We have an integrator who fits out reception areas, one customer's site at a time, and wants a talking humanoid on the counter where the receptionist used to sit. Think of a life-size torso with a head and no arms. It turns to a visitor, looks them in the face and keeps following them, listens, and answers with its mouth moving. Nothing that sees or hears should look stuck on. They expect about 5 a year.

The counter is settled: four M6 bolts come up from below on 160 x 100 mm, next to a network cable and a DC supply with 6 V at up to 15 A and 5 V at up to 4 A. Stay within 380 mm wide, 270 deep and 750 high, and under 10 kg so one person can lift it into place. It runs indoors at up to 30 °C, ten hours a day, and has to be understood from 1.5 m away. The head should turn at least 45° each way, look up 25° and down 18°, and tilt 12° to either side, in any combination without hitting the body. A 45° turn should take no more than half a second, or it looks asleep.

The public will touch it. A 50 N shove on the forehead mustn't tip it or break it, and a finger caught between head and body, or in the mouth, shouldn't feel more than 25 N. Staff need a stop that kills all movement and keeps it off until somebody deliberately restarts it, without rebooting the computer. Technicians get at it from behind, with the thing still bolted down.

---

**What the public does to it**

The shove sets the structure. The forehead is about 620 mm above the counter, so 50 N gives 31 N m at the base. Standing loose, an 8 kg bust tips at about 78 N x 80 mm / 620 mm = 10 N, so it has to be bolted. With the front bolts 109 mm from the rear spacers' edge, each takes 31 / 0.109 / 2 = 140 N, which is little for an M6. The base is 8 mm steel, tapped for the bolts. Rubber feet 4 mm high serve on the bench. Beside them, 3.5 mm spacers take the clamping force, and the screw heads under the plate still clear the counter.

I could let the torso shell carry the neck, but then it couldn't come off for work, and thin nylon would set the neck's stiffness. Instead, two 20 x 40 slotted aluminium profiles stand on the base, long side fore and aft, and carry a 6 mm deck. Each profile's foot takes 15 N m, or about 460 N in its more loaded M5 end screw. The shell only has to look right and keep hands out.

At five a year nothing earns a mould. A laminated torso would need a pattern and a mould first, and its screw seats bonded in afterwards. I sinter the shells in PA12, 3 mm thick, with seats for inserts built in, then sand and paint them. The torso thickens to 5 mm at the hem, where the base is screwed to it. Hidden brackets are bare black PA12. Flat metal parts are laser cut, and the neck is milled and turned.

**Turning the head**

A servo directly under the neck is the simplest drive, but its output bearing would see the shove and there would be no way through for cables. I put the neck on a hollow shaft in two 20 x 32 x 7 bearings, 23 mm apart. The shove loads the upper one most, with 50 x 338 / 23 = 735 N, against a static rating of about 2.3 kN. The hollow shaft bends to 50 x 315 / 597 = 26 MPa there, and 6061-T6 yields at about 240. A 2 N m servo stands beside the shaft and drives it 24:36.

That gives 2.8 N m at stall after friction. I allow a third, 0.93 N m, as lasting torque. Head and neck come to roughly 0.01 kg m². Reaching 240°/s in 0.1 s takes 0.42 N m, so a 45° turn lasts about 0.3 s. The motor's inertia behind its 275:1 gears comes on top, but 0.93 N m turns up to 0.07 kg m² by 45° in half a second. The range is 50° each way, and a tab meets steel posts 4° further on.

**Nodding and tilting in an open collar**

The neck shows, so the joint has to be slim. One servo per axis at the joint would put two 40 x 20 mm cases there, one carrying the other. It is also tight on torque. A 1 kg head with its centre about 50 mm above the pivot and 12 behind needs 0.35 N m to hold at 30° up, and about 0.2 more for a brisk nod, while one servo lasts at 0.67.

I choose a universal joint on a 32 x 24 mm column, with two servos low down working together through rods. Equal strokes nod the head and opposite strokes tilt it. With 28 mm cranks and 35 mm levers the pair gives 2 x 2 x 35 / 28 = 5 N m, or 4.7 after friction, and 1.55 lasting. Looking 30° up with 15° of tilt moves one rod by about 24 mm. The arm's 24 mm hole would end near dead centre, so the rod goes in the 28 mm hole.

The column is milled aluminium with a cable channel behind. Above the foot's flare the shove bends that open section to less than 10 MPa. Bronze bushes and 5 mm shoulder screws make the pivots.

The shove puts 5 N m on the nod, more than the servos hold, so the head gives way until a polyurethane buffer stops it. The buffer sits 13 mm below the pivot and takes 5 / 0.013 = 385 N on a hardened 4 mm pin. It runs in a closed slot whose sides the fork covers, so no finger gets in.

The neck's axis stands 27 mm ahead of the torso's middle, so the turned chin dips inside the collar and not onto its rim. The jaw shell is open underneath to pass the column, and the skull is cut high at the nape.

**Eyes, mouth and voice**

A camera in the chest or forehead would need a window and wouldn't look where the eyes look. I put a 5.5 mm camera in each 32 mm eyeball, with its lens as the pupil. One micro servo pans both eyes through a tie bar, and another tilts their cradle. Each camera gives off 0.75 W inside nylon, so it sits in an aluminium sink with fins behind the ball.

The jaw has its own 1 N m servo, with a 16 mm crank on a 36 mm lever: 2.1 N m at stall, 0.7 lasting, over 10°. The speaker fires down into the mouth from a closed box. The microphone sits in a silicone boot behind the nose, with a duct to one nostril. It is so close to the speaker that the robot listens only between its answers.

**Stopping, wiring and getting inside**

All six servos stalled draw 3 x 2.2 + 1.4 + 2 x 0.7 = 9.4 A, which suits a 10 A fuse. Two relays in series feed them. Start pulls in the first, which holds itself, and the computer then closes the second. The stop button lies in both coils, so releasing it restarts nothing. The computer has its own 5 V feed and stays on.

Nine 2.5 mm leads rise through the shaft's 14 mm bore. They are tied below the deck, and the free length above takes the twist. Two leave for the neck servos. Seven go up the column, loop behind the joint and are tied again in the head, each with an inline plug. Speaker, servo and USB plugs have different pole counts, so no kind mates with another.

Assembly runs upward: base, profiles, tray with its boards, deck, bearings, neck and its drives. Then the torso drops over the bare neck and is screwed on from below. The head is built on the bench and goes on with four screws, followed by face, jaw and skull. The vented rear hatch closes last.

Through the hatch the servo board and the amplifier are in reach, and the yaw servo slides out backwards after four screws. The computer sits lower, so the inlet panel comes off too, to reach its lower screws. Taking off the rear skull opens the head.

**Against the brief**

- Size: met, 338 x 235 x 682 mm, including the stop button. The supply and network plugs aren't drawn; they must fit in 270 - 235 + 20 = 55 mm behind the panel, or be angled.
- Mass: about 8 kg by budget, to be weighed.
- Counter bolts, network and supply: met, with 9.4 of 15 A at 6 V and about (7 + 2 x 0.75 + 2.5) / 5 = 2.2 of 4 A at 5 V.
- Movement: ranges met, 50° each way, 30° up, 20° down and 15° of tilt. Clearance in every combination is to be tested; I expect about 3 mm between jaw and collar at the worst.
- Turn in half a second: 0.3 to 0.5 s by calculation, if the motor adds no more than 0.06 kg m²; to be timed.
- Shove: bolts, frame, bearings, shaft and column hold by calculation. The joint, the nylon head and the servo gears, driven backwards, are to be tested.
- Finger force: missed at the cranks inside the collar and in the joint, otherwise to be tested. The yaw and jaw servos store their lasting torque as their limit, the two rod servos a fifth less. That gives 1.24 / 0.085 = 15 N at the chin, (1.24 + 0.36) / 0.11 = 15 N at the nape with the head's own weight, 1 / 0.06 = 17 N at the side of the jaw, and 0.7 / 0.04 = 18 N in the corner of the mouth. The neck's figures are for level cranks; with the head fully down and tilted they rise by up to a fifth. The side of the jaw then gets 1.16 x 1 / 0.06 = 19 N, and the leaning head's own weight adds 0.12 / 0.06 = 2, which makes 21, to be measured in that pose. With the rod servos' whole lasting torque it would be 26. The nod keeps 1.24 N m for the 0.55 it needs. A crank still turns with 0.8 x 0.67 = 0.54 N m, which is more than 25 N anywhere within 21 mm of its shaft. Between yoke and fork, where the tilt closes a 9 mm gap to 1, it's 1 / 0.016 = 62 N. All these are steady forces; a moving head and its motors hit harder, so a safe speed must be worked out before the test.
- Stop and restart: met for the drives, which lose power and stay off until start is pressed. Missed for "all movement": there are no brakes, so the head then settles back onto its buffer, with about 0.36 / 0.11 = 3 N at the nape. A question for the buyer: may it do so, or are brakes on nod and tilt worth their price and weight? They would have to slip at a light push, so that a caught finger comes free and a shoved head still reaches its buffer.
- Being understood at 1.5 m: to be tested, with 2.5 W into a 40 mm speaker.
- Nothing stuck on: met, it sees through its pupils and hears through a nostril. Following, listening and answering: to be tested, as the software isn't in the model.
- Ten hours at 30 °C: to be tested. There is no fan, only vents and the open collar. The wear of servo gears and twisted leads needs a long run too.
- Service from behind: met for the boards and the yaw servo. The neck servos are to be tried, because their screws face sideways and need a short key. If that fails, the head and torso shell must come off, and the shell's screws are under the base. The servos' screws would then have to face the hatch.

Three weak spots remain. The gap between yoke and fork needs a soft cover. The finger limit is a stored setting, and without it the forces at least triple, so the computer has to read each limit back before it lets a servo pull, and open its relay if one is wrong. And a hand pushed down inside the collar can reach the cranks, where the force rises toward their hubs. A site's risk assessment can't cure that: they need a guard that turns with the neck and keeps fingers out. Still to be worked out are how the rods pass through it in every pose without leaving room for a finger, and how it comes off through the hatch to free the neck servos. It may cost cooling air, so the ten hours at 30 °C must be tested with it on.

**Fingers still at risk**

The model that follows doesn't have the guard at the cranks or the cover at the joint yet, and no bust goes to a reception without them. The buyer's answer on the settling head is needed by then too.

design.py (build123d, millimetres) builds the pieces and their assembly, and ends with product, the parts list, where each made piece names the folder of its shop programs. Part 1 of 3:

FILE: design.py
import math
from bisect import bisect
from functools import cache
from itertools import accumulate

from build123d import *


# ---------------------------------------------------------------- skin
TORSO_WALL, HEAD_WALL, SEAM = 3, 3, 1
HEM_Z = 1.5  # the shell's lower edge, just clear of the counter
HEM_WALL, HEM_HIGH = 5, 70  # the wall is thicker where the base is screwed to it
# z, half width, front, widest line, back, squareness of the front and of the back
TORSO_ROWS = [
    (-8, 137, -132, 4, 100, 1.5, 2.5), (25, 140, -129, -1, 101, 1.65, 2.5), (60, 139, -124, -3, 100, 1.85, 2.5),
    (100, 137, -116, -3, 98, 2.15, 2.6), (135, 139, -112, -3, 98, 2.4, 2.6), (168, 145, -113, -3, 100, 2.55, 2.7),
    (202, 154, -117, -5, 103, 2.65, 2.8), (236, 164, -121, -8, 106, 2.8, 3.0), (268, 169, -123, -9, 108, 3.1, 3.3),
    (304, 165, -121, -6, 109, 3.6, 3.9), (345, 158, -110, -2, 107, 4.0, 4.4), (380, 160, -93, 3, 101, 4.2, 4.5),
    (404, 165, -73, 7, 93, 4.0, 4.2), (419, 167, -57, 10, 86, 3.4, 3.5), (427, 163, -47, 12, 81, 2.8, 2.9),
    (433, 147, -39, 14, 76, 2.3, 2.4), (440, 118, -28, 16, 70, 2.05, 2.05), (448, 82, -14, 18, 60, 2, 2), (453, 40, 2, 19, 42, 2, 2)]
# front outlines of the six-sided recesses (half of each, x and z), their depth and the width of their sloping rim
CHEST_RECESS, CHEST_DEPTH = [(41, 217), (74, 262), (43, 305)], 6
BELLY_RECESS, BELLY_DEPTH = [(45, 92), (63, 120), (42, 155)], 5
RECESS_RIM = 13
CHEST_CREASE, CHEST_FALL = ((70, 264), (153, 316)), 0.55  # the chest plate's lower edge, and the slope below it
RIB_EDGE, RIB_FALL = ((46, 150), (52, 262)), 0.12  # where the flat belly turns into the flanks
HIP_CREASE, HIP_RISE = ((60, 119), (104, 140)), 0.25
HIP_FLAT = ((0, -112), (110, -107))  # z and y of the flat on the hips
FLANK_SCOOP, FLANK_DEPTH = [(-40, 52), (-68, 102), (-73, 160), (-52, 196), (-14, 190), (0, 125), (-14, 56)], 7  # y and z
# the collar from the notch round to the nape: x, y, z of its rim's middle, then of its root in the torso's wall
COLLAR_ROWS = [
    (11, -87, 376, 21, -83, 374), (9.5, -94, 381, 23, -86, 378), (9, -93.5, 389, 26, -85, 381), (10, -89, 399, 30, -83, 384), (15, -81, 409, 36, -79, 388),
    (26, -69, 422, 45, -70, 396), (42, -52, 436, 57, -53, 408), (57, -28, 448, 69, -27, 424), (65.5, 0, 459, 72, 1, 436), (59, 32, 468, 65, 36, 437),
    (35, 57, 473, 39, 63, 434), (0, 65, 474, 0, 71, 430)]
COLLAR_THICK, COLLAR_BLEND, NOTCH_Y = 9, 6, -87

PIVOT_Z = 522  # the height of the neck's universal joint, and of the origin of the head's pieces
NECK_Y = -27  # the neck's axis stands so far forward that the turned chin dips inside the collar, not onto its rim
# z, half width, front, widest line, back, squareness of the front and of the back
HEAD_ROWS = [
    (-54, 12, -84, -74, -58, 2.4, 2), (-52, 25, -93, -69, -38, 2.6, 2), (-47, 36, -100, -58, -12, 2.7, 2.1), (-38, 47, -104, -44, 16, 2.6, 2.2),
    (-24, 55.5, -105, -28, 44, 2.5, 2.3), (-8, 63, -106, -12, 63, 2.35, 2.3), (10, 69.5, -104, 4, 76, 2.35, 2.3), (30, 72, -101, 12, 85, 2.6, 2.3),
    (54, 73, -100, 15, 90, 2.7, 2.3), (78, 71.5, -99, 14, 91, 2.7, 2.3), (99, 68, -95, 9, 87, 2.6, 2.3), (120, 61.5, -86, 3, 76, 2.45, 2.25),
    (139, 50.5, -70, -2, 58, 2.3, 2.2), (152, 34, -49, -6, 34, 2.15, 2.1), (158, 17, -28, -8, 11, 2.05, 2), (159.5, 3, -12, -8, -4, 2, 2)]
EYE_X, EYE_Y, EYE_Z, EYE_R = 31.5, -69, 62, 16
EYE_OPENING, LID, EYE_GAP = (25, 11.4), 2.4, 1.1
BROW_Z, BROW_DROP, BROW_END, BROW_RISE, ORBIT_DEPTH = 81, 11, 59, 2.8, 9.5
CHEEKBONE, CHEEK_HOLLOW = (58, 36, 20, 19, 4), (48, 8, 17, 17, -2)  # x, z, half width, half height, rise
# z, rise above the face, half width at the foot
NOSE_ROWS = [(13, 0, 11), (17, 4, 14), (21, 11.5, 17), (26, 17.5, 20), (32, 19.5, 22), (43, 17, 23), (56, 13, 23), (68, 8.5, 22), (76, 4, 23), (86, 0, 23)]
NOSE_WING, NOSTRIL = (13, 27, 10.5, 8, 12.5), (12, -111, 22, 7, 4)  # the wing as the cheekbone; the nostril: x, y, z, length, width
UPPER_LIP, LOWER_LIP, LIP_GROOVE, CHIN = (0, 2, 27, 5.5, 4.6), (0, -9.5, 25, 5, 3.6), (0, -17, 20, 3.5, -2.6), (0, -37, 30, 13, 1.5)
# side outlines (y, z) of the seams: the mouth, the face's rear edge, the jaw's rear edge and the skull's lower edge
MOUTH_LINE = [(-135, -5), (-118, -5), (-107, -5), (-97, -6.5), (-87, -7.5), (-76, -6), (-65, -2), (-54, 2.5), (-40, 5.5), (-26, 6.5)]
FACE_EDGE = [(-26, 6.5), (-27, 38), (-21, 70), (-6, 98), (15, 128), (28, 170)]  # above the ears
JAW_EDGE = [(-7, 6.5), (-12, -12), (-28, -27), (-52, -35), (-75, -39), (-88, -45), (-94, -62)]  # open under the chin, to pass the column
SKULL_EDGE = [(0, 10.5), (6, 4), (18, 3), (35, 14), (54, 23), (78, 24.5), (100, 24.5)]  # high at the nape, to pass the collar
LIP_SHELF_Y = -92
EAR_Y, EAR_Z, EAR_SIZE, EAR_SEAT_X, EAR_THICK, EAR_SCREWS = 4, 33, (30, 42), 66, (6, 10), 18
HATCH_SIZE, HATCH_Z, HATCH_SEAT_Y = (150, 290), 240, 82
HATCH_SCREWS = [(side * 65, z) for z in (114, 215, 320) for side in (-1, 1)]
VENT_SIZE, VENT_LEVELS = (44, 4), [*range(125, 170, 10), *range(270, 315, 10)]
PANEL_SIZE, PANEL_Y, PANEL_Z, PANEL_T, PANEL_SCREWS, PANEL_PITCH = (124, 60), 90, 56, 2, (112, 48), 34
SOCKET_ROW, START_ROW = -8, 15

# ---------------------------------------------------------------- standard parts
CLEARANCE = {2: 2.4, 2.5: 2.9, 3: 3.4, 4: 4.5, 5: 5.5}
TAP_DRILL = {2: 1.6, 2.5: 2.05, 3: 2.5, 4: 3.3, 5: 4.2, 6: 5}
INSERT_LENGTH = {2: 3, 3: 5, 4: 6}
TAPPING_PILOT, TAPPING_LONG, TAPPING_SEAT = 1.7, 8, 5.5
# standard servo about its shaft, with z = 0 under its lugs: ends of the case, width, bottom, top, lug holes
SERVO_ENDS, SERVO_WIDE, SERVO_LOW, SERVO_TOP, SERVO_LUG = (-10, 30), 20, -27, 10, 2.5
SERVO_HOLES = [(x, y) for x in (-14, 34) for y in (-5, 5)]
SERVO_SPLINE, SERVO_HORN, SERVO_PLAY, ARM_HOLES, LEAD_NOTCH = 16.5, 18.5, 0.3, (16, 20, 24, 28), 3.2
MICRO_ENDS, MICRO_WIDE, MICRO_LOW, MICRO_TOP, MICRO_HOLES = (-6, 16.5), 12, -16, 6.5, [(-8.75, 0), (19.25, 0)]
MICRO_SPLINE, MICRO_HORN, MICRO_ARM = 14, 15.5, 14
DISC_D, DISC_PCD = 22, 16
BALL_D, BALL_FOOT, BALL_TOP, LINK_REACH, LINK_THREAD = 7, 6, 4, 21, 12
BEARING_BORE, BEARING_D, BEARING_W, BEARING_INNER = 20, 32, 7, 23.8  # 6804
BUSH_BORE, BUSH_D, BUSH_LONG, BUSH_FLANGE = 5, 7, 6, (10, 0.9)
LEAD_IN, PEG_HOLE, PILOT_PLAY, PILOT_STRAY = 0.4, 5, 0.2, 0.5

# ---------------------------------------------------------------- frame
FOOT_H, BASE_T = 4, 8
BASE_TOP = FOOT_H + BASE_T
BASE_OUTLINE = [(52, -104), (97, -64), (128, -12), (128, 25), (102, 68), (52, 89)]
FEET = [(side * x, y) for x, y in ((50, -91), (116, 22), (28, 78)) for side in (-1, 1)]
COUNTER_HOLES = (160, 100)  # in service it is bolted to the counter by four M6; the feet are for the bench
COUNTER_SPACER = (18, 6.6, FOOT_H - 0.5)  # outside, bore, height: the bolts squeeze the feet by an eighth, then clamp these
BASE_VENT, BASE_VENT_ROWS = (70, 8), (-62, -44, 32, 50)
SHELL_TABS = [(side * x, y) for x, y in ((34, -95), (118, 4), (46, 79)) for side in (-1, 1)]
UPRIGHT_X, PROFILE, PROFILE_CORE = 75, 20, 4.2  # 20 x 40 profile with 6 mm slots
SLOT_MOUTH, SLOT_LIP, SLOT_WIDE, SLOT_DEEP = 6.2, 1.8, 11, 6.1
UPRIGHT_SCREWS = [(side * UPRIGHT_X, y) for side in (-1, 1) for y in (-PROFILE / 2, PROFILE / 2)]
DECK_TOP, DECK_T = 306, 6
UPRIGHT_LONG, UPRIGHT_THREAD = DECK_TOP - DECK_T - BASE_TOP, 15
DECK_OUTLINE = [(45, -44), (92, -20), (92, 60)]  # about the neck's axis
TRAY_SIZE, TRAY_T, TRAY_LIP, TRAY_SCREWS = (170, 216), 2, 16, (2 * UPRIGHT_X, 170)
TRAY_Z = BASE_TOP + TRAY_SIZE[1] / 2  # its lower lip stands on the base plate
STANDOFF_H = 10
BOARD_SIZE, BOARD_AT, BOARD_SCREWS, BOARD_T = (100, 68), (0, 56), (92, 60), 1.6  # places on the tray, seen from the hatch
BOARD_CORNER = 3
SERVO_PLUGS = [(-27.5 + 11 * k, 27) for k in range(6)]
SUPPLY_PLUG, START_PLUG, STOP_PLUG, HOST_PLUG = (-34, -27), (3, -29), (13, -29), (31, -29)
COMPUTER_AT, COMPUTER_SCREWS = (22, -42), (58, 49)  # Raspberry Pi 4
AMPLIFIER_AT, AMPLIFIER_SCREWS = (-34, 1), 20

MODULE, WHEEL_TEETH, PINION_TEETH, GEAR_W, BACKLASH = 1.5, 36, 24, 10, 0.15
GEAR_CENTRES = MODULE * (WHEEL_TEETH + PINION_TEETH) / 2
HOUSING_D, HOUSING_FLANGE, HOUSING_LIP, HOUSING_PCD, CAP_T = 42, (62, 5), (29, 3), 52, 2
SPACER_LONG, NUT_RING_LONG, SPACER_D, END_PLAY = 16, 4, 23, 0.1
SPACER_BORE, OUTER_SPACER = BEARING_BORE + 0.2, (BEARING_D - 0.2, 28.5)
HOUSING_DEEP = 2 * BEARING_W + SPACER_LONG + END_PLAY
SHOULDER_Z = DECK_TOP + HOUSING_FLANGE[1] - END_PLAY  # where the shaft sits on the upper bearing
WHEEL_Z, WHEEL_HUB, SHAFT_FLANGE, SHAFT_BORE, SPIGOT_D, SHAFT_END, SHAFT_THREAD = DECK_TOP + 16, 14, (46, 4), 14, 17, 46, 13.5
LOCKNUT_H = 9.6
PINION_RECESS = (25, 3)
GUARD_GAP, GUARD_WALL, GUARD_HEADROOM = 1.5, 2, 0.9
PLATFORM_Z, PLATFORM_T = WHEEL_Z + WHEEL_HUB, 3
COLUMN_Z = PLATFORM_Z + PLATFORM_T
COLUMN_SCREWS, COLUMN_THREAD = [(x, y) for x in (-18, 18) for y in (-6, 6)], (12, 15)  # tapped and drilled depth
COLUMN_HIGH, COLUMN_WIDE, COLUMN_DEEP, COLUMN_FOOT, COLUMN_FLARE = PIVOT_Z - COLUMN_Z, 32, 24, 48, (58, 80)
COLUMN_RIB, RIB_SPAN = (9, 2.5), (78, 132)
FLUTE, FLUTE_X, FLUTE_SPAN = (6, 1), 8.5, (87, 129)  # one on each side of the rib: width and depth, middle, centres of its ends
CHANNEL_WIDE, CHANNEL_SPAN, CHANNEL_WEB = 22, (8, 147), 3
COVER_SCREWS, COVER_SPAN, COVER_T = (38, 59, 125), (22, 131), 2
FORK_GAP, FORK_DEEP = 20, 32  # a finger's room stays free under the cross
CROSS_WIDE, CROSS_TOP, CROSS_THREAD = 18, 6, 7.1
STOP_SLOT, STOP_WALL, CROSS_CORNER = 7, 2, 3.2
BUFFER_DROP, BUFFER_D, BUFFER_LONG, BUFFER_PIN = 13, 6, 19.5, 4
BUFFER_SEAT = BUFFER_PIN - 0.03  # a 5/32 in reamer
YOKE_UNDER, YOKE_T, YOKE_HALF, YOKE_ENDS, YOKE_EAR, YOKE_NOTCH = 16.5, 6.5, 26, (-COLUMN_WIDE / 2, 53), 12, (28, 44)
HEAD_SCREWS, HEAD_PEGS = [(x, y) for x in (-20, 20) for y in (-20, 20)], [(-20, -6), (20, -6)]
YOKE_SCREWS, YOKE_PEGS = ([(x, y - NECK_Y) for x, y in holes] for holes in (HEAD_SCREWS, HEAD_PEGS))
ROD_X, HEAD_LEVER, CRANK, CRANK_Z = 28, 35, ARM_HOLES[-1], 372
NECK_SERVO_X, NECK_SERVO_Y = ROD_X + BALL_FOOT + SERVO_HORN, HEAD_LEVER + CRANK  # behind the rods, so that they swing clear of the chest
STOP_TAB, STOP_TAB_R, STOP_TAB_LOW = 20, 61, 23
PLATFORM_HALF, PLATFORM_SPAN, PLATFORM_NOSE, PLATFORM_HIGH = NECK_SERVO_X - SERVO_LUG, (-14, 84), [(STOP_TAB / 2, -44), (22, -32)], 47
STOP_POST, STOP_ANGLE = (8, 15), 67  # across flats and high; the tab meets them 4 degrees past the yaw range
STOP_POSTS = [(side * (STOP_TAB_R + 1.5) * math.sin(math.radians(STOP_ANGLE)), -(STOP_TAB_R + 1.5) * math.cos(math.radians(STOP_ANGLE))) for side in (-1, 1)]
CLAMP_SCREWS, CLAMP_DROP, CLAMP_T, CLAMP_WIDE = [(46, 0), (56, 0)], 55, 5, 14
CLAMP_TURN = 142  # toward the hatch, where a key reaches its screws
LEAD_D, LOOP_START, SERVO_PLUG_SIZE = 2.5, 38, (7, 22)
HEAD_PLUG_SIZES = {2: (5, 16), 3: (5.5, 18), 4: (6, 18)}  # by their poles: speaker, servos, USB
NECK_BUNDLE, HEAD_BUNDLE = 9, 3 * LEAD_D  # across the packed leads: eight round one, and six round one
TIE_WIDE, TIE_T, SADDLE_BACK, SADDLE_HIGH = 3.6, 1.1, 3, 5
NECK_ROD_LONG, NECK_ROD_THREAD = PIVOT_Z - CRANK_Z - 2 * LINK_THREAD, 16
YAW_RANGE, PITCH_RANGE, ROLL_RANGE = (-50, 50), (-30, 20), (-15, 15)
OVERRUN = 2  # degrees from the ends of the pitch range, and from the open jaw, to their stops
BUFFER_LEAN, BUFFER_SWING = math.radians(sum(PITCH_RANGE) / 2), math.radians((PITCH_RANGE[1] - PITCH_RANGE[0]) / 2 + OVERRUN)
BUFFER_Y, BUFFER_Z = BUFFER_DROP * math.sin(BUFFER_LEAN), -BUFFER_DROP * math.cos(BUFFER_LEAN)

# ---------------------------------------------------------------- inside the head, from its origin
FLOOR_Z, FLOOR_T = YOKE_UNDER + YOKE_T, 4
FLOOR_TOP, CHEEK_X, CHEEK_T = FLOOR_Z + FLOOR_T, 30, 5
FLOOR_NOSE = [(22, -72), (22, -58), (CHEEK_X, -52)]
CHEEK_OUTLINE = [(-28, 23), (66, 23), (74, 38), (74, 62), (64, 108), (40, 116), (-46, 134), (-46, 122), (-28, 104)]
CHEEK_WINDOWS = {1: [[(-20, 38), (12, 38), (12, 98), (-20, 98)], [(22, 68), (62, 68), (55, 98), (22, 104)]],
                 -1: [[(-20, 38), (12, 38), (12, 62), (-20, 62)], [(22, 38), (63, 38), (63, 62), (55, 98), (22, 104)]]}
CABLE_HOLE, HEAD_SADDLE, SPEAKER_LEAD_HOLE = ((-14, 6), (22, 40)), (-6, 30), (-9, -59)
FACE_SCREWS = [(side * x, y, z) for x, y, z in ((56, -34, 36), (15, -46, 128)) for side in (-1, 1)]
FACE_BOSS, FACE_CUP, FACE_SCREW_HOLE = 9, (12.4, 2.5), 3.8
SKULL_SEAT_Y, SKULL_SCREWS, LUG_T = 64, [(side * 15, z) for z in (31, 102) for side in (-1, 1)], 4
JAW_Y, JAW_Z, JAW_LEVER, JAW_CRANK, JAW_LEAN, JAW_RANGE = -15, 25, 36, ARM_HOLES[0], 18, (0, 10)
JAW_LEVER_WIDE, JAW_STOP_SPAN = 10, (38, 46)
JAW_SERVO_Y, JAW_SERVO_Z = 36, 49
CARRIER_X = CHEEK_X + SERVO_HORN  # the arms' outer faces, in line with the servo's horn
JAW_PLAY = 0.4
JAW_BOSS_X = CARRIER_X - BUSH_LONG - BUSH_FLANGE[1] - JAW_PLAY
JAW_SEAT_Y, JAW_SCREW_X, JAW_SCREW_Z, JAW_ROD_LONG, JAW_ROD_THREAD = -80, 35, -14, 30, 13
JAW_BAR, JAW_KNEE_Y = (40.5, 6, 9), -54  # half the bar's length, its thickness and height; where the arms turn in toward it
SPEAKER_Y, SPEAKER_SIZE, SPEAKER_SCREWS, SPEAKER_BOX = -73, 40, 33, (43, 19.5, 2)  # it faces down into the mouth; the box: width, depth and wall
MICROPHONE, MICROPHONE_D, MICROPHONE_LONG, BOOT_T, DUCT_D = (-12, -94, 34), 8, 8, 1.5, 3
BOOT_SQUEEZE = 0.5  # the pocket is this much narrower than the silicone boot, which grips and seals in it
NOSE_CORE = ((-21, 21), (-130, -96), (14, 43))  # solid behind the nostrils
EYE_BASE_T, EYE_BASE_SCREWS, POST_WIDE = 3, [(-22, -47), (22, -47)], 8
EYE_BASE_PEGS, EYE_BASE_FRONT, CRADLE_PLAY = [(-14, -66), (14, -66)], -82, 0.2
EYE_FLAT, EYE_BACK, EYE_PLAY, ARM_T, ARM_WIDE = 13.7, 6, 0.3, 4, 8
PIN_HOLE, PIN_DEEP, LINK_HOLE = 2.1, 5, 3.1  # for pins of 2 and 3
IRIS_D, IRIS_DEEP, LENS_D, CAMERA_D, GLUE_PLAY = 10.5, 3, 4, 5.5, 0.3
SINK_D, SINK_FRONT, SINK_BORE, SINK_HUB, SINK_FLAT, SINK_SCREW_Y = 10, 11.5, CAMERA_D + 0.1, 9, 5.1, 2.5  # the camera's heat sink, from the eye's centre
FIN_D, FIN_T, FIN_GAP, FIN_COUNT = 26, 1, 5, 3
SINK_BACK, TAIL_T = EYE_BACK + FIN_COUNT * (FIN_T + FIN_GAP) - FIN_GAP, 3.7
PAN_SERVO_Y, SHELF_Z, WEB_T, BRIDGE_SCREW_X = 33, -6.5, 7, 7.8
TIE_Z, LINK_T, LINK_WIDE, LINK_PLAY = SHELF_Z + MICRO_HORN, 2, 7, 0.2
TILT_LEVER, TILT_SERVO_Y = 30, -8
TILT_SERVO_Z, TILT_LINK_X = EYE_Z + TILT_LEVER - MICRO_ARM, -CHEEK_X - SERVO_LUG + MICRO_HORN
TILT_RANGE, PAN_RANGE = (-12, 10), (-22, 22)  # as far as the lenses see past the fixed lids

X, Y, Z = Vector(1, 0, 0), Vector(0, 1, 0), Vector(0, 0, 1)
CUT, UP = Mode.SUBTRACT, (Align.CENTER, Align.CENTER, Align.MIN)


# ---------------------------------------------------------------- features, for use inside BuildPart
def at(point, way=Z, across=None):
    """A place whose z points along way, and whose x points across."""
    return Plane(point, x_dir=across or (Y if abs(Vector(way).X) > 0.9 else X), z_dir=way).location


def front_plane(y):
    """Sketches on it are drawn in x and z, and rise toward -y."""
    return Plane.XZ.offset(-y)


def grid(size, centre=(0, 0)):
    return [(centre[0] + i * size[0] / 2, centre[1] + j * size[1] / 2) for j in (-1, 1) for i in (-1, 1)]


def ring_of(d, count=4, start=45):
    return [(d / 2 * math.cos(a), d / 2 * math.sin(a)) for a in (math.radians(start + 360 * k / count) for k in range(count))]


def block(xs, ys, zs, mode=Mode.ADD):
    with Locations([tuple(sum(span) / 2 for span in (xs, ys, zs))]):
        Box(*(abs(b - a) for a, b in (xs, ys, zs)), mode=mode)


def boss(points, way, d, length, mode=Mode.ADD):
    with Locations([at(p, way) for p in points]):
        Cylinder(d / 2, length, align=UP, mode=mode)


def bore(points, way, d, depth):
    boss(points, way, d, depth, CUT)


def drilled(points, way, d, depth):
    """Blind holes that end in the drill's point."""
    bore(points, way, d, depth)
    with Locations([at(Vector(p) + way * depth, way) for p in points]):
        Cone(d / 2, 0, 0.3 * d, align=UP, mode=CUT)


def tapped(points, way, d, depth, drill_depth):
    drilled(points, way, TAP_DRILL[d], drill_depth)
    bore(points, way, d, depth)


def lead_in(points, way, d, size=LEAD_IN):
    with Locations([at(p, way) for p in points]):
        Cone(d / 2 + size, d / 2, size, align=UP, mode=CUT)


def pegs(points, length, relieved=False):
    """Two locating pegs that point down, in a row along x. For two round holes the second is relieved, so that their pitch may stray."""
    r = (PEG_HOLE - PILOT_PLAY) / 2
    for point, narrow in zip(points, (False, relieved)):
        with BuildPart(mode=Mode.PRIVATE) as peg:
            turned([(0, 0), (0, -length), (r - LEAD_IN, -length), (r, LEAD_IN - length), (r, 0)])
            if narrow:
                block((-r / 3, r / 3), (-PEG_HOLE, PEG_HOLE), (-length - 1, 1), Mode.INTERSECT)
        add(Pos(point) * peg.part)


def pilot_slot(wide):
    return bar((-PILOT_STRAY, 0), (PILOT_STRAY, 0), wide)


def pilot_seats(points, way, d, depth):
    """Two seats in a row along x: the first is round and the second a slot, so that their pitch may stray."""
    bore(points[:1], way, d, depth)
    lead_in(points[:1], way, d)
    mouth = Plane(at(points[1], way))
    pad(pilot_slot(d), mouth, depth, CUT)
    extrude(mouth * pilot_slot(d + 2 * LEAD_IN), LEAD_IN, dir=way, taper=45, mode=CUT)


def insert_seats(points, way, d):
    """Seats for heat-set inserts, with room for the screw's tip."""
    bore(points, way, d + 1, INSERT_LENGTH[d])
    bore(points, way, d + 0.3, INSERT_LENGTH[d] + 2.5)


def outline(corners, radius=0):
    with BuildSketch() as sketch:
        turn = sum(a[0] * b[1] - a[1] * b[0] for a, b in zip(corners, [*corners[1:], corners[0]]))
        Polygon(*(corners if turn > 0 else corners[::-1]), align=None)
        if radius:
            fillet(sketch.vertices(), radius)
    return sketch.sketch


def rounded_rectangle(size, radius, centre=(0, 0)):
    return outline([grid(size, centre)[k] for k in (0, 1, 3, 2)], radius)


def bar(start, end, wide):
    with BuildSketch() as sketch:
        with Locations((Vector(start) + Vector(end)) / 2):
            SlotCenterToCenter(math.dist(start, end), wide, rotation=math.degrees(math.atan2(end[1] - start[1], end[0] - start[0])))
    return sketch.sketch


def pad(sketch, plane, amount, mode=Mode.ADD):
    extrude(plane * sketch, amount, dir=plane.z_dir, mode=mode)


def turned(profile, mode=Mode.ADD):
    """A body of revolution about z, from its radii and heights."""
    revolve(Plane.XZ * outline(profile), Axis.Z, mode=mode)


def servo_window(micro=False):
    ends, wide = (MICRO_ENDS, MICRO_WIDE) if micro else (SERVO_ENDS, SERVO_WIDE)
    return rounded_rectangle((ends[1] - ends[0] + 2 * SERVO_PLAY, wide + 2 * SERVO_PLAY), 0.6, (sum(ends) / 2, 0))


def tied_outline(bundle, grow=0):
    """What a cable tie closes round: the leads about the origin, and their saddle toward +x."""
    r, back = bundle / 2 + grow, bundle / 2 + SADDLE_BACK + grow
    with BuildSketch() as sketch:
        add(outline([(0, -r), (back, -r), (back, r), (0, r)]))
        fillet([v for v in sketch.vertices() if v.X > 0], 2 + grow)
        Circle(r)
    return sketch.sketch


def saddle(place, bundle, foot):
    """A hollow-faced post that a cable tie draws the bare leads against; a rib at its top keeps the tie on."""
    with BuildPart(mode=Mode.PRIVATE) as post:
        pad(tied_outline(bundle), Plane.XY.offset(-foot), foot + SADDLE_HIGH - 1)
        pad(tied_outline(bundle, 1), Plane.XY.offset(SADDLE_HIGH - 1), 1)
        block((-bundle, 0.3 * bundle), (-bundle, bundle), (-foot, SADDLE_HIGH), CUT)
        bore([(0, 0, -foot)], Z, bundle, foot + SADDLE_HIGH)
    add(place * post.part)


def on(place, points, z=0):
    """Where points of a placed part lie."""
    return [(place * Pos(x, y, z)).position for x, y in points]


def gear_outline(teeth):
    """Involute teeth of 20 degrees, one of them on +x."""
    pitch, pressure = MODULE * teeth / 2, math.radians(20)
    base, root, tip = pitch * math.cos(pressure), pitch - 1.25 * MODULE, pitch + MODULE
    involute = lambda r: math.tan(a := math.acos(min(base / r, 1))) - a
    half = lambda r: (math.pi * MODULE / 2 - BACKLASH) / (2 * pitch) + involute(pitch) - involute(r)
    polar = lambda r, a: (r * math.cos(a), r * math.sin(a))
    radii, step = [root + (tip - root) * k / 6 for k in range(7)], 2 * math.pi / teeth
    with BuildSketch() as sketch:
        with BuildLine():
            for a in (k * step for k in range(teeth)):
                Spline([polar(r, a - half(r)) for r in radii])
                ThreePointArc(polar(tip, a - half(tip)), polar(tip, a), polar(tip, a + half(tip)))
                Spline([polar(r, a + half(r)) for r in radii[::-1]])
                ThreePointArc(polar(root, a + half(root)), polar(root, a + step / 2), polar(root, a + step - half(root)))
        make_face()
    return sketch.sketch


# ---------------------------------------------------------------- where the servos and the frames of the sub-assemblies lie
NECK, HEAD = Pos(0, NECK_Y, 0), Pos(0, 0, PIVOT_Z)
JOINT = NECK * HEAD
EYES = HEAD * Pos(0, EYE_Y, EYE_Z)
TRAY = at((0, -PROFILE, TRAY_Z), Y, -X)
PANEL = at((0, PANEL_Y, PANEL_Z), Y, -X)
DECK = NECK * Pos(0, 0, DECK_TOP - DECK_T)
CLAMP = DECK * Rot(0, 0, CLAMP_TURN)
CLAMP_SADDLE, FRAME_SADDLE = Pos(0, 0, CLAMP_T - CLAMP_DROP), Pos(*HEAD_SADDLE, FLOOR_TOP) * Rot(0, 0, 90)
YAW_SERVO = NECK * Pos(0, GEAR_CENTRES, DECK_TOP)
NECK_SERVOS = [NECK * at((side * NECK_SERVO_X, NECK_SERVO_Y, CRANK_Z), -side * X, -Y) for side in (1, -1)]
JAW_SERVO = at((CHEEK_X, JAW_SERVO_Y, JAW_SERVO_Z), X, Y)
TILT_SERVO = at((-CHEEK_X - SERVO_LUG, TILT_SERVO_Y, TILT_SERVO_Z), X, Y)
PAN_SERVO = Pos(0, PAN_SERVO_Y, SHELF_Z)


# ---------------------------------------------------------------- sculpted forms
def fair(rows):
    """A smooth curve through the rows of a table: gives the row at any place from 0 (first) to 1 (last)."""
    steps = [math.dist(a, b) for a, b in zip(rows, rows[1:])]
    run, columns = [0, *accumulate(steps)], []
    for values in zip(*rows):
        lean, push = [0], [0]
        for k in range(1, len(steps)):
            pivot = 2 * (steps[k - 1] + steps[k]) - steps[k - 1] * lean[-1]
            kink = 6 * ((values[k + 1] - values[k]) / steps[k] - (values[k] - values[k - 1]) / steps[k - 1])
            lean, push = [*lean, steps[k] / pivot], [*push, (kink - steps[k - 1] * push[-1]) / pivot]
        bends = [0]
        for a, b in zip(lean[::-1], push[::-1]):
            bends.insert(0, b - a * bends[0])
        columns.append((values, bends))

    def row(place):
        k = min(max(bisect(run, place * run[-1]) - 1, 0), len(steps) - 1)
        t, h = (place * run[-1] - run[k]) / steps[k], steps[k]
        return [(1 - t) * v[k] + t * v[k + 1] + h * h / 6 * (((1 - t) ** 3 - (1 - t)) * m[k] + (t ** 3 - t) * m[k + 1]) for v, m in columns]
    return row


def spread(fine, weights, count):
    """So many points along a finely divided line, closer together where the weights are high."""
    run, out = [0, *accumulate(math.dist(a, b) * w for a, b, w in zip(fine, fine[1:], weights))], []
    for k in range(count):
        i = min(bisect(run, s := run[-1] * k / (count - 1)) - 1, len(fine) - 2)
        out.append([a + (b - a) * (s - run[i]) / (run[i + 1] - run[i]) for a, b in zip(fine[i], fine[i + 1])])
    return out


def ease(value, start, end):
    """From 0 at start to 1 at end, with no kink."""
    t = min(max((value - start) / (end - start), 0), 1)
    return t * t * (3 - 2 * t)


def blend(value, radius):
    """The value where it is positive, else 0, with the corner rounded."""
    return radius * math.log1p(math.exp(value / radius)) if value < 30 * radius else value


def left_of(line, u, v):
    (u0, v0), (u1, v1) = line
    return ((u1 - u0) * (v - v0) - (v1 - v0) * (u - u0)) / math.hypot(u1 - u0, v1 - v0)


def within(corners, u, v, radius=2.5):
    """How far a point lies inside an outline with rounded corners."""
    return -radius * math.log(sum(math.exp(-left_of(side, u, v) / radius) for side in zip(corners, corners[1:] + corners[:1])))


def both_halves(half):
    return half + [(-x, z) for x, z in half[::-1]]


def swell(shape, x, z, flat=2):
    x0, z0, wide, high, rise = shape
    return rise * math.exp(-abs((x - x0) / wide) ** flat - ((z - z0) / high) ** 2)


def skin(rows, relief, levels, stations, detail):
    """Closed sections through the rows, from the middle of the back round the front, each point moved by the relief."""
    row, sections = fair(rows), []
    fine = [row(k / 600) for k in range(601)]
    for z, half, front, widest, back, n_front, n_back in spread(fine, [detail(r[0]) for r in fine], levels):
        line, weights = [], []
        for k in range(161):
            s, c = math.sin(k * math.pi / 160), math.cos(k * math.pi / 160)
            n, deep = (n_front, widest - front) if c > 0 else (n_back, back - widest)
            r = (abs(s) ** n + abs(c) ** n) ** (-1 / n)
            line.append((half * r * s, widest - deep * r * c, r * c))
            weights.append(1 + 2.2 * ease(k, 85, 25))
        side = [relief(x, y, z, max(ahead, 0)) for x, y, ahead in spread(line, weights, stations)]
        sections.append([(-x, y, z) for x, y, z in side[:0:-1]] + side[:-1])
    return sections


def torso_relief(x, y, z, ahead):
    """Facets, creases, recesses and flank scoops on the torso's plain form."""
    front = ease(ahead, 0, 0.6)
    under_chest = blend(-left_of(CHEST_CREASE, x, z), 2.2)
    y += front * CHEST_FALL * 45 * (1 - math.exp(-under_chest / 45)) * ease(-left_of(RIB_EDGE, x, z), -25, 55) * ease(z, 100, 220)
    y += front * RIB_FALL * blend(-left_of(RIB_EDGE, x, z), 4) * ease(z, 270, 190) * ease(z, 50, 140)
    y -= front * HIP_RISE * blend(-left_of(HIP_CREASE, x, z), 3) * ease(x, 35, 75) * ease(z, 0, 120)
    (z0, y0), (z1, y1) = HIP_FLAT
    y += blend(y0 + (y1 - y0) * (z - z0) / (z1 - z0) - y, 2) * ease(z, 215, 130)
    for outline, depth in ((CHEST_RECESS, CHEST_DEPTH), (BELLY_RECESS, BELLY_DEPTH)):
        y += front * depth * ease(within(both_halves(outline), x, z), -1, RECESS_RIM)
    scoop = FLANK_DEPTH * ease(within(FLANK_SCOOP[::-1], y, z, 4), -2, 2 * RECESS_RIM)
    return x - scoop * ease(x, 40, 90), y, z


@cache
def nose_row(z):
    row = fair(NOSE_ROWS)
    return min((row(k / 400) for k in range(401)), key=lambda r: abs(r[0] - z))[1:]


def face_relief(x, y, z, ahead):
    """Brow, orbits, cheeks, nose, lips, chin and eyelids on the head's plain form."""
    front, brow = ease(ahead, 0.3, 0.7), BROW_Z - BROW_DROP * (blend(x - 36, 4) / (BROW_END - 36)) ** 2
    rise = BROW_RISE * math.exp(-((z - brow) / (13 if z > brow else 5)) ** 2) * ease(x, BROW_END + 6, BROW_END - 10)
    rise -= ORBIT_DEPTH * ease(z, brow + 3, brow - 16) * ease(z, CHEEKBONE[1] - 10, EYE_Z) * ease(x, BROW_END + 8, BROW_END - 16)
    rise += swell(CHEEKBONE, x, z) + swell(CHEEK_HOLLOW, x, z) + sum(swell(shape, x, z, 4) for shape in (UPPER_LIP, LOWER_LIP, LIP_GROOVE, CHIN))
    if NOSE_ROWS[0][0] < z < NOSE_ROWS[-1][0]:
        high, foot = nose_row(z)
        x0, z0, wide, tall, wing = NOSE_WING
        bridge = max(high, 0) * math.exp(-abs(1.6 * x / foot) ** 2.5) * ease(z, NOSE_ROWS[0][0], NOSE_ROWS[0][0] + 3)
        wing *= ease(math.hypot(max(x - x0, 0) / wide, (z - z0) / (tall * (1.7 if z > z0 else 1))), 1.15, 0)
        rise += (bridge ** 3 + wing ** 3) ** (1 / 3)
    y -= front * rise
    lid = EYE_Y - (EYE_R + LID) + ((x - EYE_X) ** 2 + (z - EYE_Z) ** 2) / (2.6 * (EYE_R + LID))
    return x, y + front * (lid - y) * ease(math.hypot((x - EYE_X) / EYE_OPENING[0], (z - EYE_Z) / (EYE_OPENING[1] + 2)), 0.95, 0.15), z


@cache
def torso_sections():
    return skin(TORSO_ROWS, torso_relief, 130, 72, lambda z: 1 - 0.6 * ease(z, 425, 440))


@cache
def head_sections():
    return skin(HEAD_ROWS, face_relief, 110, 56, lambda z: 1 + 3.5 * ease(z, -52, -22) * ease(z, 118, 83))


def inward(sections, wall, every=1):
    """The sections of a shell's room: each point moved in by the wall, square to the skin."""
    out, last = [], len(sections) - 1
    for i in [*range(0, last - every // 2, every), last]:
        below, here, above = sections[max(i - every, 0)], sections[i], sections[min(i + every, last)]
        ring = []
        for j in range(0, len(here), every):
            along, up = Vector(here[(j + every) % len(here)]) - Vector(here[j - every]), Vector(above[j]) - Vector(below[j])
            ring.append(Vector(here[j]) - along.cross(up).normalized() * wall)
        level = sum(p.Z for p in ring) / len(ring)
        out.append([(p.X, p.Y, level if i in (0, last) else p.Z) for p in ring])
    return out


def lofted(sections):
    return Solid.make_loft([Wire([Edge.make_spline(points, periodic=True, parameters=list(range(len(points) + 1)))]) for points in sections])


@cache
def torso_form():
    return lofted(torso_sections()), lofted(inward(torso_sections(), TORSO_WALL, 2))


@cache
def head_form():
    return lofted(head_sections()), lofted(inward(head_sections(), HEAD_WALL, 2))


def collar_path(count):
    """Rim and root of the collar, from one side of the notch round the nape to the other."""
    row = fair(COLLAR_ROWS + [(-a, b, c, -d, e, f) for a, b, c, d, e, f in COLLAR_ROWS[-2::-1]])
    return [(Vector(r[:3]), Vector(r[3:])) for r in (row(k / (count - 1)) for k in range(count))]


def skin_plane(point):
    """The plane that touches the torso nearest to the point."""
    rings = torso_sections()
    i, j = min(((i, j) for i in range(1, len(rings) - 1) for j in range(len(rings[i]))), key=lambda pick: math.dist(rings[pick[0]][pick[1]], tuple(point)))
    along, up = Vector(rings[i][(j + 1) % len(rings[i])]) - Vector(rings[i][j - 1]), Vector(rings[i + 1][j]) - Vector(rings[i - 1][j])
    return Vector(rings[i][j]), along.cross(up).normalized()


def collar_form():
    """Its outer wall runs into the torso in a blend, which fades out at the notch."""
    path, sections, r = collar_path(61), [], COLLAR_THICK / 2
    for k, (rim, root) in enumerate(path):
        (rim0, root0), (rim1, root1) = path[max(k - 1, 0)], path[min(k + 1, len(path) - 1)]
        up = (rim - root).normalized()
        out = (rim1 + root1 - rim0 - root0).cross(up).normalized()
        top = [rim + (out * math.cos(a) + up * math.sin(a)) * r for a in (i * math.pi / 4 for i in range(5))]
        feet = [root - up * 6 + out * r, root - up * 6 - out * r]
        wall = lambda a, b: [a + (b - a) * t for t in (0.3, 0.6, 0.85)]
        spot, normal = skin_plane(root + out * r + up * COLLAR_BLEND)
        share = ease(min(k, len(path) - 1 - k), 0, 7)
        corner = root + out * r + up * (share * (spot - root - out * r).dot(normal) / up.dot(normal) + (1 - share) * COLLAR_BLEND / 3)
        flat = (out * normal.dot(up) - up * normal.dot(out)).normalized() - normal * 0.12
        toe, heel = corner + (flat * share - up * (1 - share)) * COLLAR_BLEND, corner + up * COLLAR_BLEND
        points = [heel, *wall(heel, top[0]), *top, *wall(feet[1], top[-1])[::-1], feet[1]]
        sections.append(Wire([Edge.make_bezier(toe, corner, heel), Edge.make_spline(points, parameters=list(range(len(points)))),
                              Edge.make_line(feet[1], feet[0]), Edge.make_line(feet[0], toe)]))
    return Solid.make_loft(sections)


def neck_opening():
    roots = [(root.X, root.Y) for _, root in collar_path(41)[3:-3]]
    with BuildSketch() as sketch:
        with BuildLine():
            Spline([*roots, (-8, NOTCH_Y + 4), (0, NOTCH_Y), (8, NOTCH_Y + 4)], periodic=True)
        make_face()
    return sketch.sketch


def side_region(curves, corners):
    """A side outline of the head: curves and straight lines between them, closed through the corners."""
    with BuildSketch() as sketch:
        with BuildLine():
            for curve, following in zip(curves, [*curves[1:], None]):
                Spline(curve)
                if following and math.dist(curve[-1], following[0]) > 0.01:
                    Line(curve[-1], following[0])
            Polyline(curves[-1][-1], *corners, curves[0][0])
        make_face()
    return sketch.sketch


def moved(points, dy, dz):
    return [(y + dy, z + dz) for y, z in points]


def lip_shelf(way):
    """The inward flange of a lip, above the mouth or below it."""
    return (-60, 60), (-130, LIP_SHELF_Y), (-6 - way * 4, -6 + way * 4.5)


ACROSS_HEAD = Plane.YZ.offset(-100)
MICROPHONE_BACK, BOOT_D = Vector(MICROPHONE) + Y * MICROPHONE_LONG, MICROPHONE_D + 2 * BOOT_T


# ---------------------------------------------------------------- shells
def make_torso_shell():
    form, hollow = torso_form()
    with BuildPart() as room:
        add(hollow)
        block((-200, 200), (-200, 200), (-20, HEM_HIGH), CUT)
        add(lofted(inward([ring for ring in torso_sections() if ring[0][2] < HEM_HIGH + 10], HEM_WALL, 2)))
        for x, y in SHELL_TABS:
            pad(bar((x, y), (1.4 * x, 1.4 * y), 14), Plane.XY.offset(BASE_TOP), 10, CUT)
        for x, z in HATCH_SCREWS:
            pad(bar((x, z), (1.3 * x, z), 14), front_plane(HATCH_SEAT_Y - 9), -40, CUT)
        pad(rounded_rectangle([s + 8 for s in PANEL_SIZE], 8, (0, PANEL_Z)), front_plane(PANEL_Y - 9), -30, CUT)
    with BuildPart() as shell:
        add(form)
        add(room.part, mode=CUT)
        block((-200, 200), (-200, 200), (-20, HEM_Z), CUT)
        pad(neck_opening(), Plane.XY.offset(360), 120, CUT)
        add(collar_form())
        pad(rounded_rectangle([s + SEAM for s in HATCH_SIZE], 18, (0, HATCH_Z)), front_plane(HATCH_SEAT_Y), -40, CUT)
        pad(rounded_rectangle([s + 1 for s in PANEL_SIZE], 5, (0, PANEL_Z)), front_plane(PANEL_Y), -30, CUT)
        pad(rounded_rectangle((PANEL_SCREWS[0] - 11, PANEL_SCREWS[1]), 8, (0, PANEL_Z)), front_plane(PANEL_Y), 10, CUT)
        pad(rounded_rectangle((PANEL_SCREWS[0] + 2, PANEL_SCREWS[1] / 2), 4, (0, PANEL_Z)), front_plane(PANEL_Y), 10, CUT)  # lets a driver at the computer's lower screws
        insert_seats([(x, y, BASE_TOP) for x, y in SHELL_TABS], Z, 4)
        insert_seats([(x, HATCH_SEAT_Y, z) for x, z in HATCH_SCREWS] + on(PANEL, grid(PANEL_SCREWS)), -Y, 3)
    return shell.part


def make_rear_hatch():
    form, hollow = torso_form()
    seats = [(x, HATCH_SEAT_Y, z) for x, z in HATCH_SCREWS]
    with BuildPart() as room:
        add(hollow)
        boss(seats, Y, 11, 40, CUT)
    with BuildPart() as hatch:
        pad(rounded_rectangle([s - SEAM for s in HATCH_SIZE], 17.2, (0, HATCH_Z)), front_plane(HATCH_SEAT_Y - 5), -45)
        add(form, mode=Mode.INTERSECT)
        add(room.part, mode=CUT)
        bore(seats, Y, 4, 10)
        bore([Vector(p) + Y * 3 for p in seats], Y, 7, 40)
        with BuildSketch(front_plane(HATCH_SEAT_Y)):
            with Locations([(side * 27, z) for z in VENT_LEVELS for side in (-1, 1)]):
                SlotOverall(*VENT_SIZE)
        extrude(amount=-40, mode=CUT)
    return hatch.part

def make_face_shell():
    """The microphone's pocket is open to the head's inside until the boot seals it, and a duct leads from it to the right nostril"""
    form, hollow = head_form()
    with BuildPart() as room:
        add(hollow)
        block(*lip_shelf(1), CUT)
        boss(FACE_SCREWS, -Y, FACE_BOSS, 70, CUT)
        block(*NOSE_CORE, CUT)
        boss([MICROPHONE_BACK], -Y, BOOT_D + 4, MICROPHONE_LONG + 4, CUT)
        with BuildSketch(front_plane(EYE_Y - EYE_R / 2)):
            with Locations((-EYE_X, EYE_Z), (EYE_X, EYE_Z)):
                Ellipse(EYE_R, EYE_OPENING[1] / 2 + 4)
        extrude(amount=30, mode=CUT)
    with BuildPart() as face:
        pad(side_region([moved(MOUTH_LINE, -SEAM / 2, SEAM / 2), moved(FACE_EDGE, -SEAM / 2, SEAM / 2)], [(-135, 170)]), ACROSS_HEAD, 200)
        add(form, mode=Mode.INTERSECT)
        add(room.part, mode=CUT)
        for side in (-1, 1):
            with Locations(Pos(side * EYE_X, EYE_Y, EYE_Z) * Rot(0, 0, 90)):
                Sphere(EYE_R + EYE_GAP, mode=CUT)
            with BuildSketch(front_plane(EYE_Y)) as almond:
                with BuildLine():
                    inner, outer = (side * (EYE_X - EYE_OPENING[0] / 2 - 0.7), EYE_Z - 0.6), (side * (EYE_X + EYE_OPENING[0] / 2 + 0.7), EYE_Z + 0.4)
                    ThreePointArc(inner, (side * EYE_X, EYE_Z + EYE_OPENING[1] / 2 + 0.4), outer)
                    ThreePointArc(inner, (side * EYE_X, EYE_Z - EYE_OPENING[1] / 2 + 0.4), outer)
                make_face()
                fillet(almond.vertices(), 1.5)
            extrude(amount=40, dir=-Y, mode=CUT)
            with BuildSketch(Plane((side * NOSTRIL[0], NOSTRIL[1], NOSTRIL[2]), x_dir=(1, side * 0.45, 0), z_dir=(-side * 0.25, 0.25 / 0.45, 0.8))):
                Ellipse(NOSTRIL[3] / 2, NOSTRIL[4] / 2)
            extrude(amount=7, both=True, mode=CUT)
        bore([MICROPHONE_BACK], -Y, BOOT_D - BOOT_SQUEEZE, MICROPHONE_LONG + BOOT_T)
        lead_in([MICROPHONE_BACK], -Y, BOOT_D - BOOT_SQUEEZE)
        port, nostril = Vector(MICROPHONE), Vector(-NOSTRIL[0] + 1, NOSTRIL[1] + 2.5, NOSTRIL[2] + 3.5)
        bore([port], nostril - port, DUCT_D, (nostril - port).length)
        insert_seats(FACE_SCREWS, -Y, 3)
    return face.part


def make_jaw_shell():
    form, hollow = head_form()
    seats = [(side * JAW_SCREW_X, JAW_SEAT_Y, JAW_SCREW_Z) for side in (-1, 1)]
    with BuildPart() as room:
        add(hollow)
        block(*lip_shelf(-1), CUT)
        boss(seats, -Y, 10, 60, CUT)
    with BuildPart() as jaw:
        pad(side_region([moved(MOUTH_LINE, 0, -SEAM / 2), moved(JAW_EDGE, 0, -SEAM / 2)], [(-135, -62)]), ACROSS_HEAD, 200)
        add(form, mode=Mode.INTERSECT)
        add(room.part, mode=CUT)
        insert_seats(seats, -Y, 3)
    return jaw.part


def ear_outline(grow=0):
    with BuildSketch() as sketch:
        Ellipse(EAR_SIZE[0] / 2 + grow, EAR_SIZE[1] / 2 + grow)
    return sketch.sketch


def ear_place(side):
    return at((side * EAR_SEAT_X, EAR_Y, EAR_Z), side * X, side * Y)


def make_rear_skull():
    form, hollow = head_form()
    seats = [(x, SKULL_SEAT_Y, z) for x, z in SKULL_SCREWS]
    with BuildPart() as room:
        add(hollow)
        boss(seats, Y, 11, 40, CUT)
        for side in (-1, 1):
            pad(ear_outline(2.5), Plane(ear_place(side)).offset(-3), 12, CUT)
    with BuildPart() as skull:
        pad(side_region([moved(FACE_EDGE[::-1], SEAM / 2, SEAM), SKULL_EDGE], [(100, 170)]), ACROSS_HEAD, 200)
        add(form, mode=Mode.INTERSECT)
        add(room.part, mode=CUT)
        bore(seats, Y, CLEARANCE[3], 10)
        bore([Vector(p) + Y * 3 for p in seats], Y, 6.5, 40)
        for side in (-1, 1):
            pad(ear_outline(0.3), Plane(ear_place(side)), 10, CUT)
            bore(on(ear_place(side), [(0, -EAR_SCREWS / 2), (0, EAR_SCREWS / 2)]), -side * X, CLEARANCE[3], 4)
    return skull.part


def make_ear():
    low, high = EAR_THICK
    top = Plane((0, 0, (low + high) / 2), x_dir=X, z_dir=(0, low - high, EAR_SIZE[1]))
    with BuildPart() as ear:
        pad(ear_outline(), Plane.XY, high + 1)
        split(bisect_by=top, keep=Keep.BOTTOM)
        fillet(ear.faces().sort_by(Axis.Z)[-1].edges(), 2.5)
        bore([(0, -EAR_SCREWS / 2, 0), (0, EAR_SCREWS / 2, 0)], Z, 4, INSERT_LENGTH[3] + 0.8)
    return ear.part


def make_eyeball():
    """Looks toward -y; the tail at its back takes the tie bar, and the cross hole lets a key at the camera's set screw."""
    with BuildPart() as ball:
        with Locations(Rot(0, 0, 90)):
            Sphere(EYE_R)
        block((-EYE_R - 1, EYE_R + 1), (-EYE_R - 1, EYE_BACK), (-EYE_FLAT, EYE_FLAT), Mode.INTERSECT)
        pad(bar((0, 0), (0, MICRO_ARM), LINK_WIDE), Plane.XY.offset(TIE_Z), -TAIL_T)
        bore([(0, -EYE_R, 0)], Y, IRIS_D + GLUE_PLAY, IRIS_DEEP)
        bore([(0, -EYE_R, 0)], Y, CAMERA_D + 0.5, EYE_R)
        bore([(0, EYE_BACK, 0)], -Y, SINK_D + GLUE_PLAY, EYE_BACK + SINK_FRONT + 0.2)
        bore([(-EYE_R, SINK_SCREW_Y, 0)], X, CLEARANCE[3], 2 * EYE_R)
        for way in (-1, 1):
            drilled([(0, 0, way * EYE_FLAT)], -way * Z, PIN_HOLE, PIN_DEEP)
            lead_in([(0, 0, way * EYE_FLAT)], -way * Z, PIN_HOLE, 0.3)
        insert_seats([(0, MICRO_ARM, TIE_Z)], -Z, 2)
    return ball.part


def make_iris():
    """The ring round the camera's lens, which centres it as it is bonded; it carries on the ball's curve."""
    with BuildPart() as iris:
        Sphere(EYE_R)
        boss([(0, 0, EYE_R - IRIS_DEEP)], Z, IRIS_D, IRIS_DEEP + 1, Mode.INTERSECT)
        bore([(0, 0, 0)], Z, LENS_D + 0.1, EYE_R + 1)
    return iris.part


FIN_LEVELS = [-EYE_BACK - FIN_T - k * (FIN_T + FIN_GAP) for k in range(FIN_COUNT)]


def sink_profile():
    """The barrel from its front end, and the rim of the first fin."""
    r = SINK_D / 2
    return [(r - LEAD_IN, SINK_FRONT), (r, SINK_FRONT - LEAD_IN), (r, -EYE_BACK), (FIN_D / 2, -EYE_BACK)]


def make_camera_heat_sink():
    """Lies as the camera does. Its barrel is bonded into the eyeball, and its fins stand upright behind it, cut flat under the tail.
    The camera slides in from behind in thermal paste, and a set screw on the outer side holds it"""
    with BuildPart() as sink:
        turned([(0, SINK_FRONT), *sink_profile()[:-1], (SINK_HUB / 2, -EYE_BACK), (SINK_HUB / 2, -SINK_BACK), (0, -SINK_BACK)])
        boss([(0, 0, z) for z in FIN_LEVELS], Z, FIN_D, FIN_T)
        block((-FIN_D, FIN_D), (SINK_FLAT, FIN_D), (-SINK_BACK, -EYE_BACK), CUT)
        bore([(0, 0, SINK_FRONT)], -Z, SINK_BORE, SINK_FRONT + SINK_BACK)
        lead_in([(0, 0, -SINK_BACK)], Z, SINK_BORE)
        bore([(-SINK_D / 2, 0, -SINK_SCREW_Y)], X, 3, SINK_D)
    return sink.part


# ---------------------------------------------------------------- frame
BASE_HOLES = {CLEARANCE[4]: SHELL_TABS, CLEARANCE[5]: UPRIGHT_SCREWS}


def base_sketch():
    with BuildSketch() as sketch:
        add(outline(both_halves(BASE_OUTLINE), 14))
        with Locations([(0, y) for y in BASE_VENT_ROWS]):
            SlotOverall(*BASE_VENT, mode=CUT)
    return sketch.sketch


def make_base_plate():
    with BuildPart() as plate:
        pad(base_sketch(), Plane.XY, BASE_T)
        for d, holes in {**BASE_HOLES, 6: grid(COUNTER_HOLES)}.items():
            bore(on(Pos(), holes), Z, d, BASE_T)
    return plate.part


def make_counter_spacer():
    outside, inside, high = COUNTER_SPACER
    return make_spacer(high, outside, inside)


def profile_outlines():
    """Corners of the 20 x 40 slotted profile, and of the hollow between its cores."""
    m, w, h, core = SLOT_MOUTH / 2, SLOT_WIDE / 2, PROFILE / 2, PROFILE / 2 - SLOT_DEEP
    half = [(m, h), (m, h - SLOT_LIP), (w, h - SLOT_LIP), (w, w + 1.2), (core - 1.2, core)]
    slot = half + [(-u, v) for u, v in half[::-1]]
    end = [(v, h - u) for u, v in slot] + [(h, 2 * h - 1), (h - 1, 2 * h)] + [(u, h + v) for u, v in slot] + [(1 - h, 2 * h), (-h, 2 * h - 1)] + [(-v, h + u) for u, v in slot]
    hollow = [(h - SLOT_LIP, 2.7), (w + 0.5, 2.7), (core - 1.2, SLOT_DEEP)]
    hollow = hollow + [(-x, y) for x, y in hollow[::-1]]
    return end + [(-x, -y) for x, y in end], hollow + [(-x, -y) for x, y in hollow]


def make_upright():
    outside, hollow = profile_outlines()
    with BuildPart() as upright:
        pad(outline(outside), Plane.XY, UPRIGHT_LONG)
        pad(outline(hollow), Plane.XY, UPRIGHT_LONG, CUT)
        cores = [(0, -PROFILE / 2), (0, PROFILE / 2)]
        bore(on(Pos(), cores), Z, PROFILE_CORE, UPRIGHT_LONG)
        bore(on(Pos(), cores), Z, 5, UPRIGHT_THREAD)
        bore(on(Pos(), cores, UPRIGHT_LONG), -Z, 5, UPRIGHT_THREAD)
    return upright.part


DECK_THREADS = ring_of(HOUSING_PCD) + STOP_POSTS + [(p.X, p.Y) for p in on(Rot(0, 0, CLAMP_TURN), CLAMP_SCREWS)]
DECK_HOLES = {CLEARANCE[5]: [(x, y - NECK_Y) for x, y in UPRIGHT_SCREWS], CLEARANCE[3]: [(x, y + GEAR_CENTRES) for x, y in SERVO_HOLES]}


def deck_sketch():
    """The yaw servo slides into the notch from the hatch; the notch's end sets the gears' mesh."""
    notch = (SERVO_ENDS[1] - SERVO_ENDS[0] + 2 * SERVO_PLAY, 2 * SERVO_WIDE)
    with BuildSketch() as sketch:
        add(outline(both_halves(DECK_OUTLINE), 8))
        add(rounded_rectangle(notch, 0.6, (sum(SERVO_ENDS) / 2, GEAR_CENTRES + SERVO_WIDE / 2 - 0.1)), mode=CUT)
        chamfer([v for v in sketch.vertices() if abs(v.Y - DECK_OUTLINE[-1][1]) < 0.01 and SERVO_ENDS[0] - 1 < v.X < SERVO_ENDS[1] + 1], 1.5)
        Circle(HOUSING_D / 2 + 0.1, mode=CUT)
    return sketch.sketch


def make_shoulder_deck():
    with BuildPart() as deck:
        pad(deck_sketch(), Plane.XY, DECK_T)
        for d, holes in {4: DECK_THREADS, **DECK_HOLES}.items():
            bore(on(Pos(), holes), Z, d, DECK_T)
    return deck.part


def make_harness_clamp():
    """Hangs under the deck. The harness is tied to its saddle below the yaw shaft, so that its twist and pull stay off the plugs."""
    start, post, end, low = NECK_BUNDLE / 2 + 1, (30, 38), CLAMP_SCREWS[-1][0] + 6, -CLAMP_DROP
    with BuildPart() as clamp:
        pad(outline([(start, low), (post[1], low), (post[1], -CLAMP_T), (end, -CLAMP_T), (end, 0), (post[0], 0), (post[0], low + CLAMP_T), (start, low + CLAMP_T)]), front_plane(CLAMP_WIDE / 2), CLAMP_WIDE)
        saddle(CLAMP_SADDLE, NECK_BUNDLE, CLAMP_T)
        bore(on(Pos(), CLAMP_SCREWS), -Z, CLEARANCE[4], CLAMP_T)
    return clamp.part


BOARD_POSTS, COMPUTER_POSTS = grid(BOARD_SCREWS, BOARD_AT), grid(COMPUTER_SCREWS, COMPUTER_AT)
AMPLIFIER_POSTS = [(AMPLIFIER_AT[0] + side * AMPLIFIER_SCREWS / 2, AMPLIFIER_AT[1]) for side in (-1, 1)]
TRAY_HOLES = {4.2: BOARD_POSTS + COMPUTER_POSTS + AMPLIFIER_POSTS, CLEARANCE[4]: grid(TRAY_SCREWS)}


def channel_section(half, high, t):
    """A U of sheet, open toward +y, bent at a radius of one thickness."""
    with BuildSketch() as sketch:
        with Locations((0, high)):
            RectangleRounded(2 * half, 2 * high, 2 * t)
            RectangleRounded(2 * (half - t), 2 * (high - t), t, mode=CUT)
        with Locations((0, 2 * high)):
            Rectangle(4 * half, 2 * high, mode=CUT)
    return sketch.sketch


def make_electronics_tray():
    """The boards stand on its face z = 0; the lips turn away from them."""
    with BuildPart() as tray:
        pad(channel_section(TRAY_SIZE[1] / 2, TRAY_LIP, TRAY_T), Plane((TRAY_SIZE[0] / 2, 0, 0), x_dir=Y, z_dir=-X), TRAY_SIZE[0])
        for d, holes in TRAY_HOLES.items():
            bore(on(Pos(), holes), -Z, d, TRAY_T)
    return tray.part


SOCKETS = {"power": ((-PANEL_PITCH, SOCKET_ROW), 20), "network": ((0, SOCKET_ROW), 20), "stop": ((PANEL_PITCH, SOCKET_ROW), 16),
           "start": ((PANEL_PITCH / 2, START_ROW), 12)}  # place on the panel, and thread


def panel_sketch():
    with BuildSketch() as sketch:
        RectangleRounded(*PANEL_SIZE, 4.5)
        with Locations(grid(PANEL_SCREWS)):
            Circle(CLEARANCE[3] / 2, mode=CUT)
        for place, d in SOCKETS.values():
            with Locations(place):
                Circle(d / 2 + 0.15, mode=CUT)
    return sketch.sketch


def make_inlet_panel():
    with BuildPart() as panel:
        pad(panel_sketch(), Plane.XY, PANEL_T)
    return panel.part


def make_servo_board():
    with BuildPart() as board:
        pad(rounded_rectangle(BOARD_SIZE, BOARD_CORNER), Plane.XY, BOARD_T)
        bore(on(Pos(), grid(BOARD_SCREWS)), Z, 2.7, BOARD_T)
    return board.part


# ---------------------------------------------------------------- yaw
def housing_profile():
    """The outside from the bottom up, and the bore from the top down; z = 0 is the flange's seat on the deck."""
    (flange, top), (lip, lip_t), r, seat = HOUSING_FLANGE, HOUSING_LIP, HOUSING_D / 2, BEARING_D / 2
    floor = top - HOUSING_DEEP
    low = floor - lip_t
    return [(r - 1, low), (r, low + 1), (r, 0), (flange / 2, 0), (flange / 2, top)], [(seat + 0.5, top), (seat, top - 0.5), (seat, floor), (lip / 2, floor), (lip / 2, low)]


def make_yaw_housing():
    with BuildPart() as housing:
        turned(sum(housing_profile(), []))
        bore(on(Pos(), ring_of(HOUSING_PCD)), Z, CLEARANCE[4], HOUSING_FLANGE[1])
    return housing.part


def cap_sketch():
    with BuildSketch() as sketch:
        Circle(HOUSING_FLANGE[0] / 2)
        Circle(HOUSING_LIP[0] / 2, mode=CUT)
        with Locations(ring_of(HOUSING_PCD)):
            Circle(CLEARANCE[4] / 2, mode=CUT)
    return sketch.sketch


def make_bearing_cap():
    with BuildPart() as cap:
        pad(cap_sketch(), Plane.XY, CAP_T)
    return cap.part


SHAFT_SEAT = WHEEL_Z - SHOULDER_Z
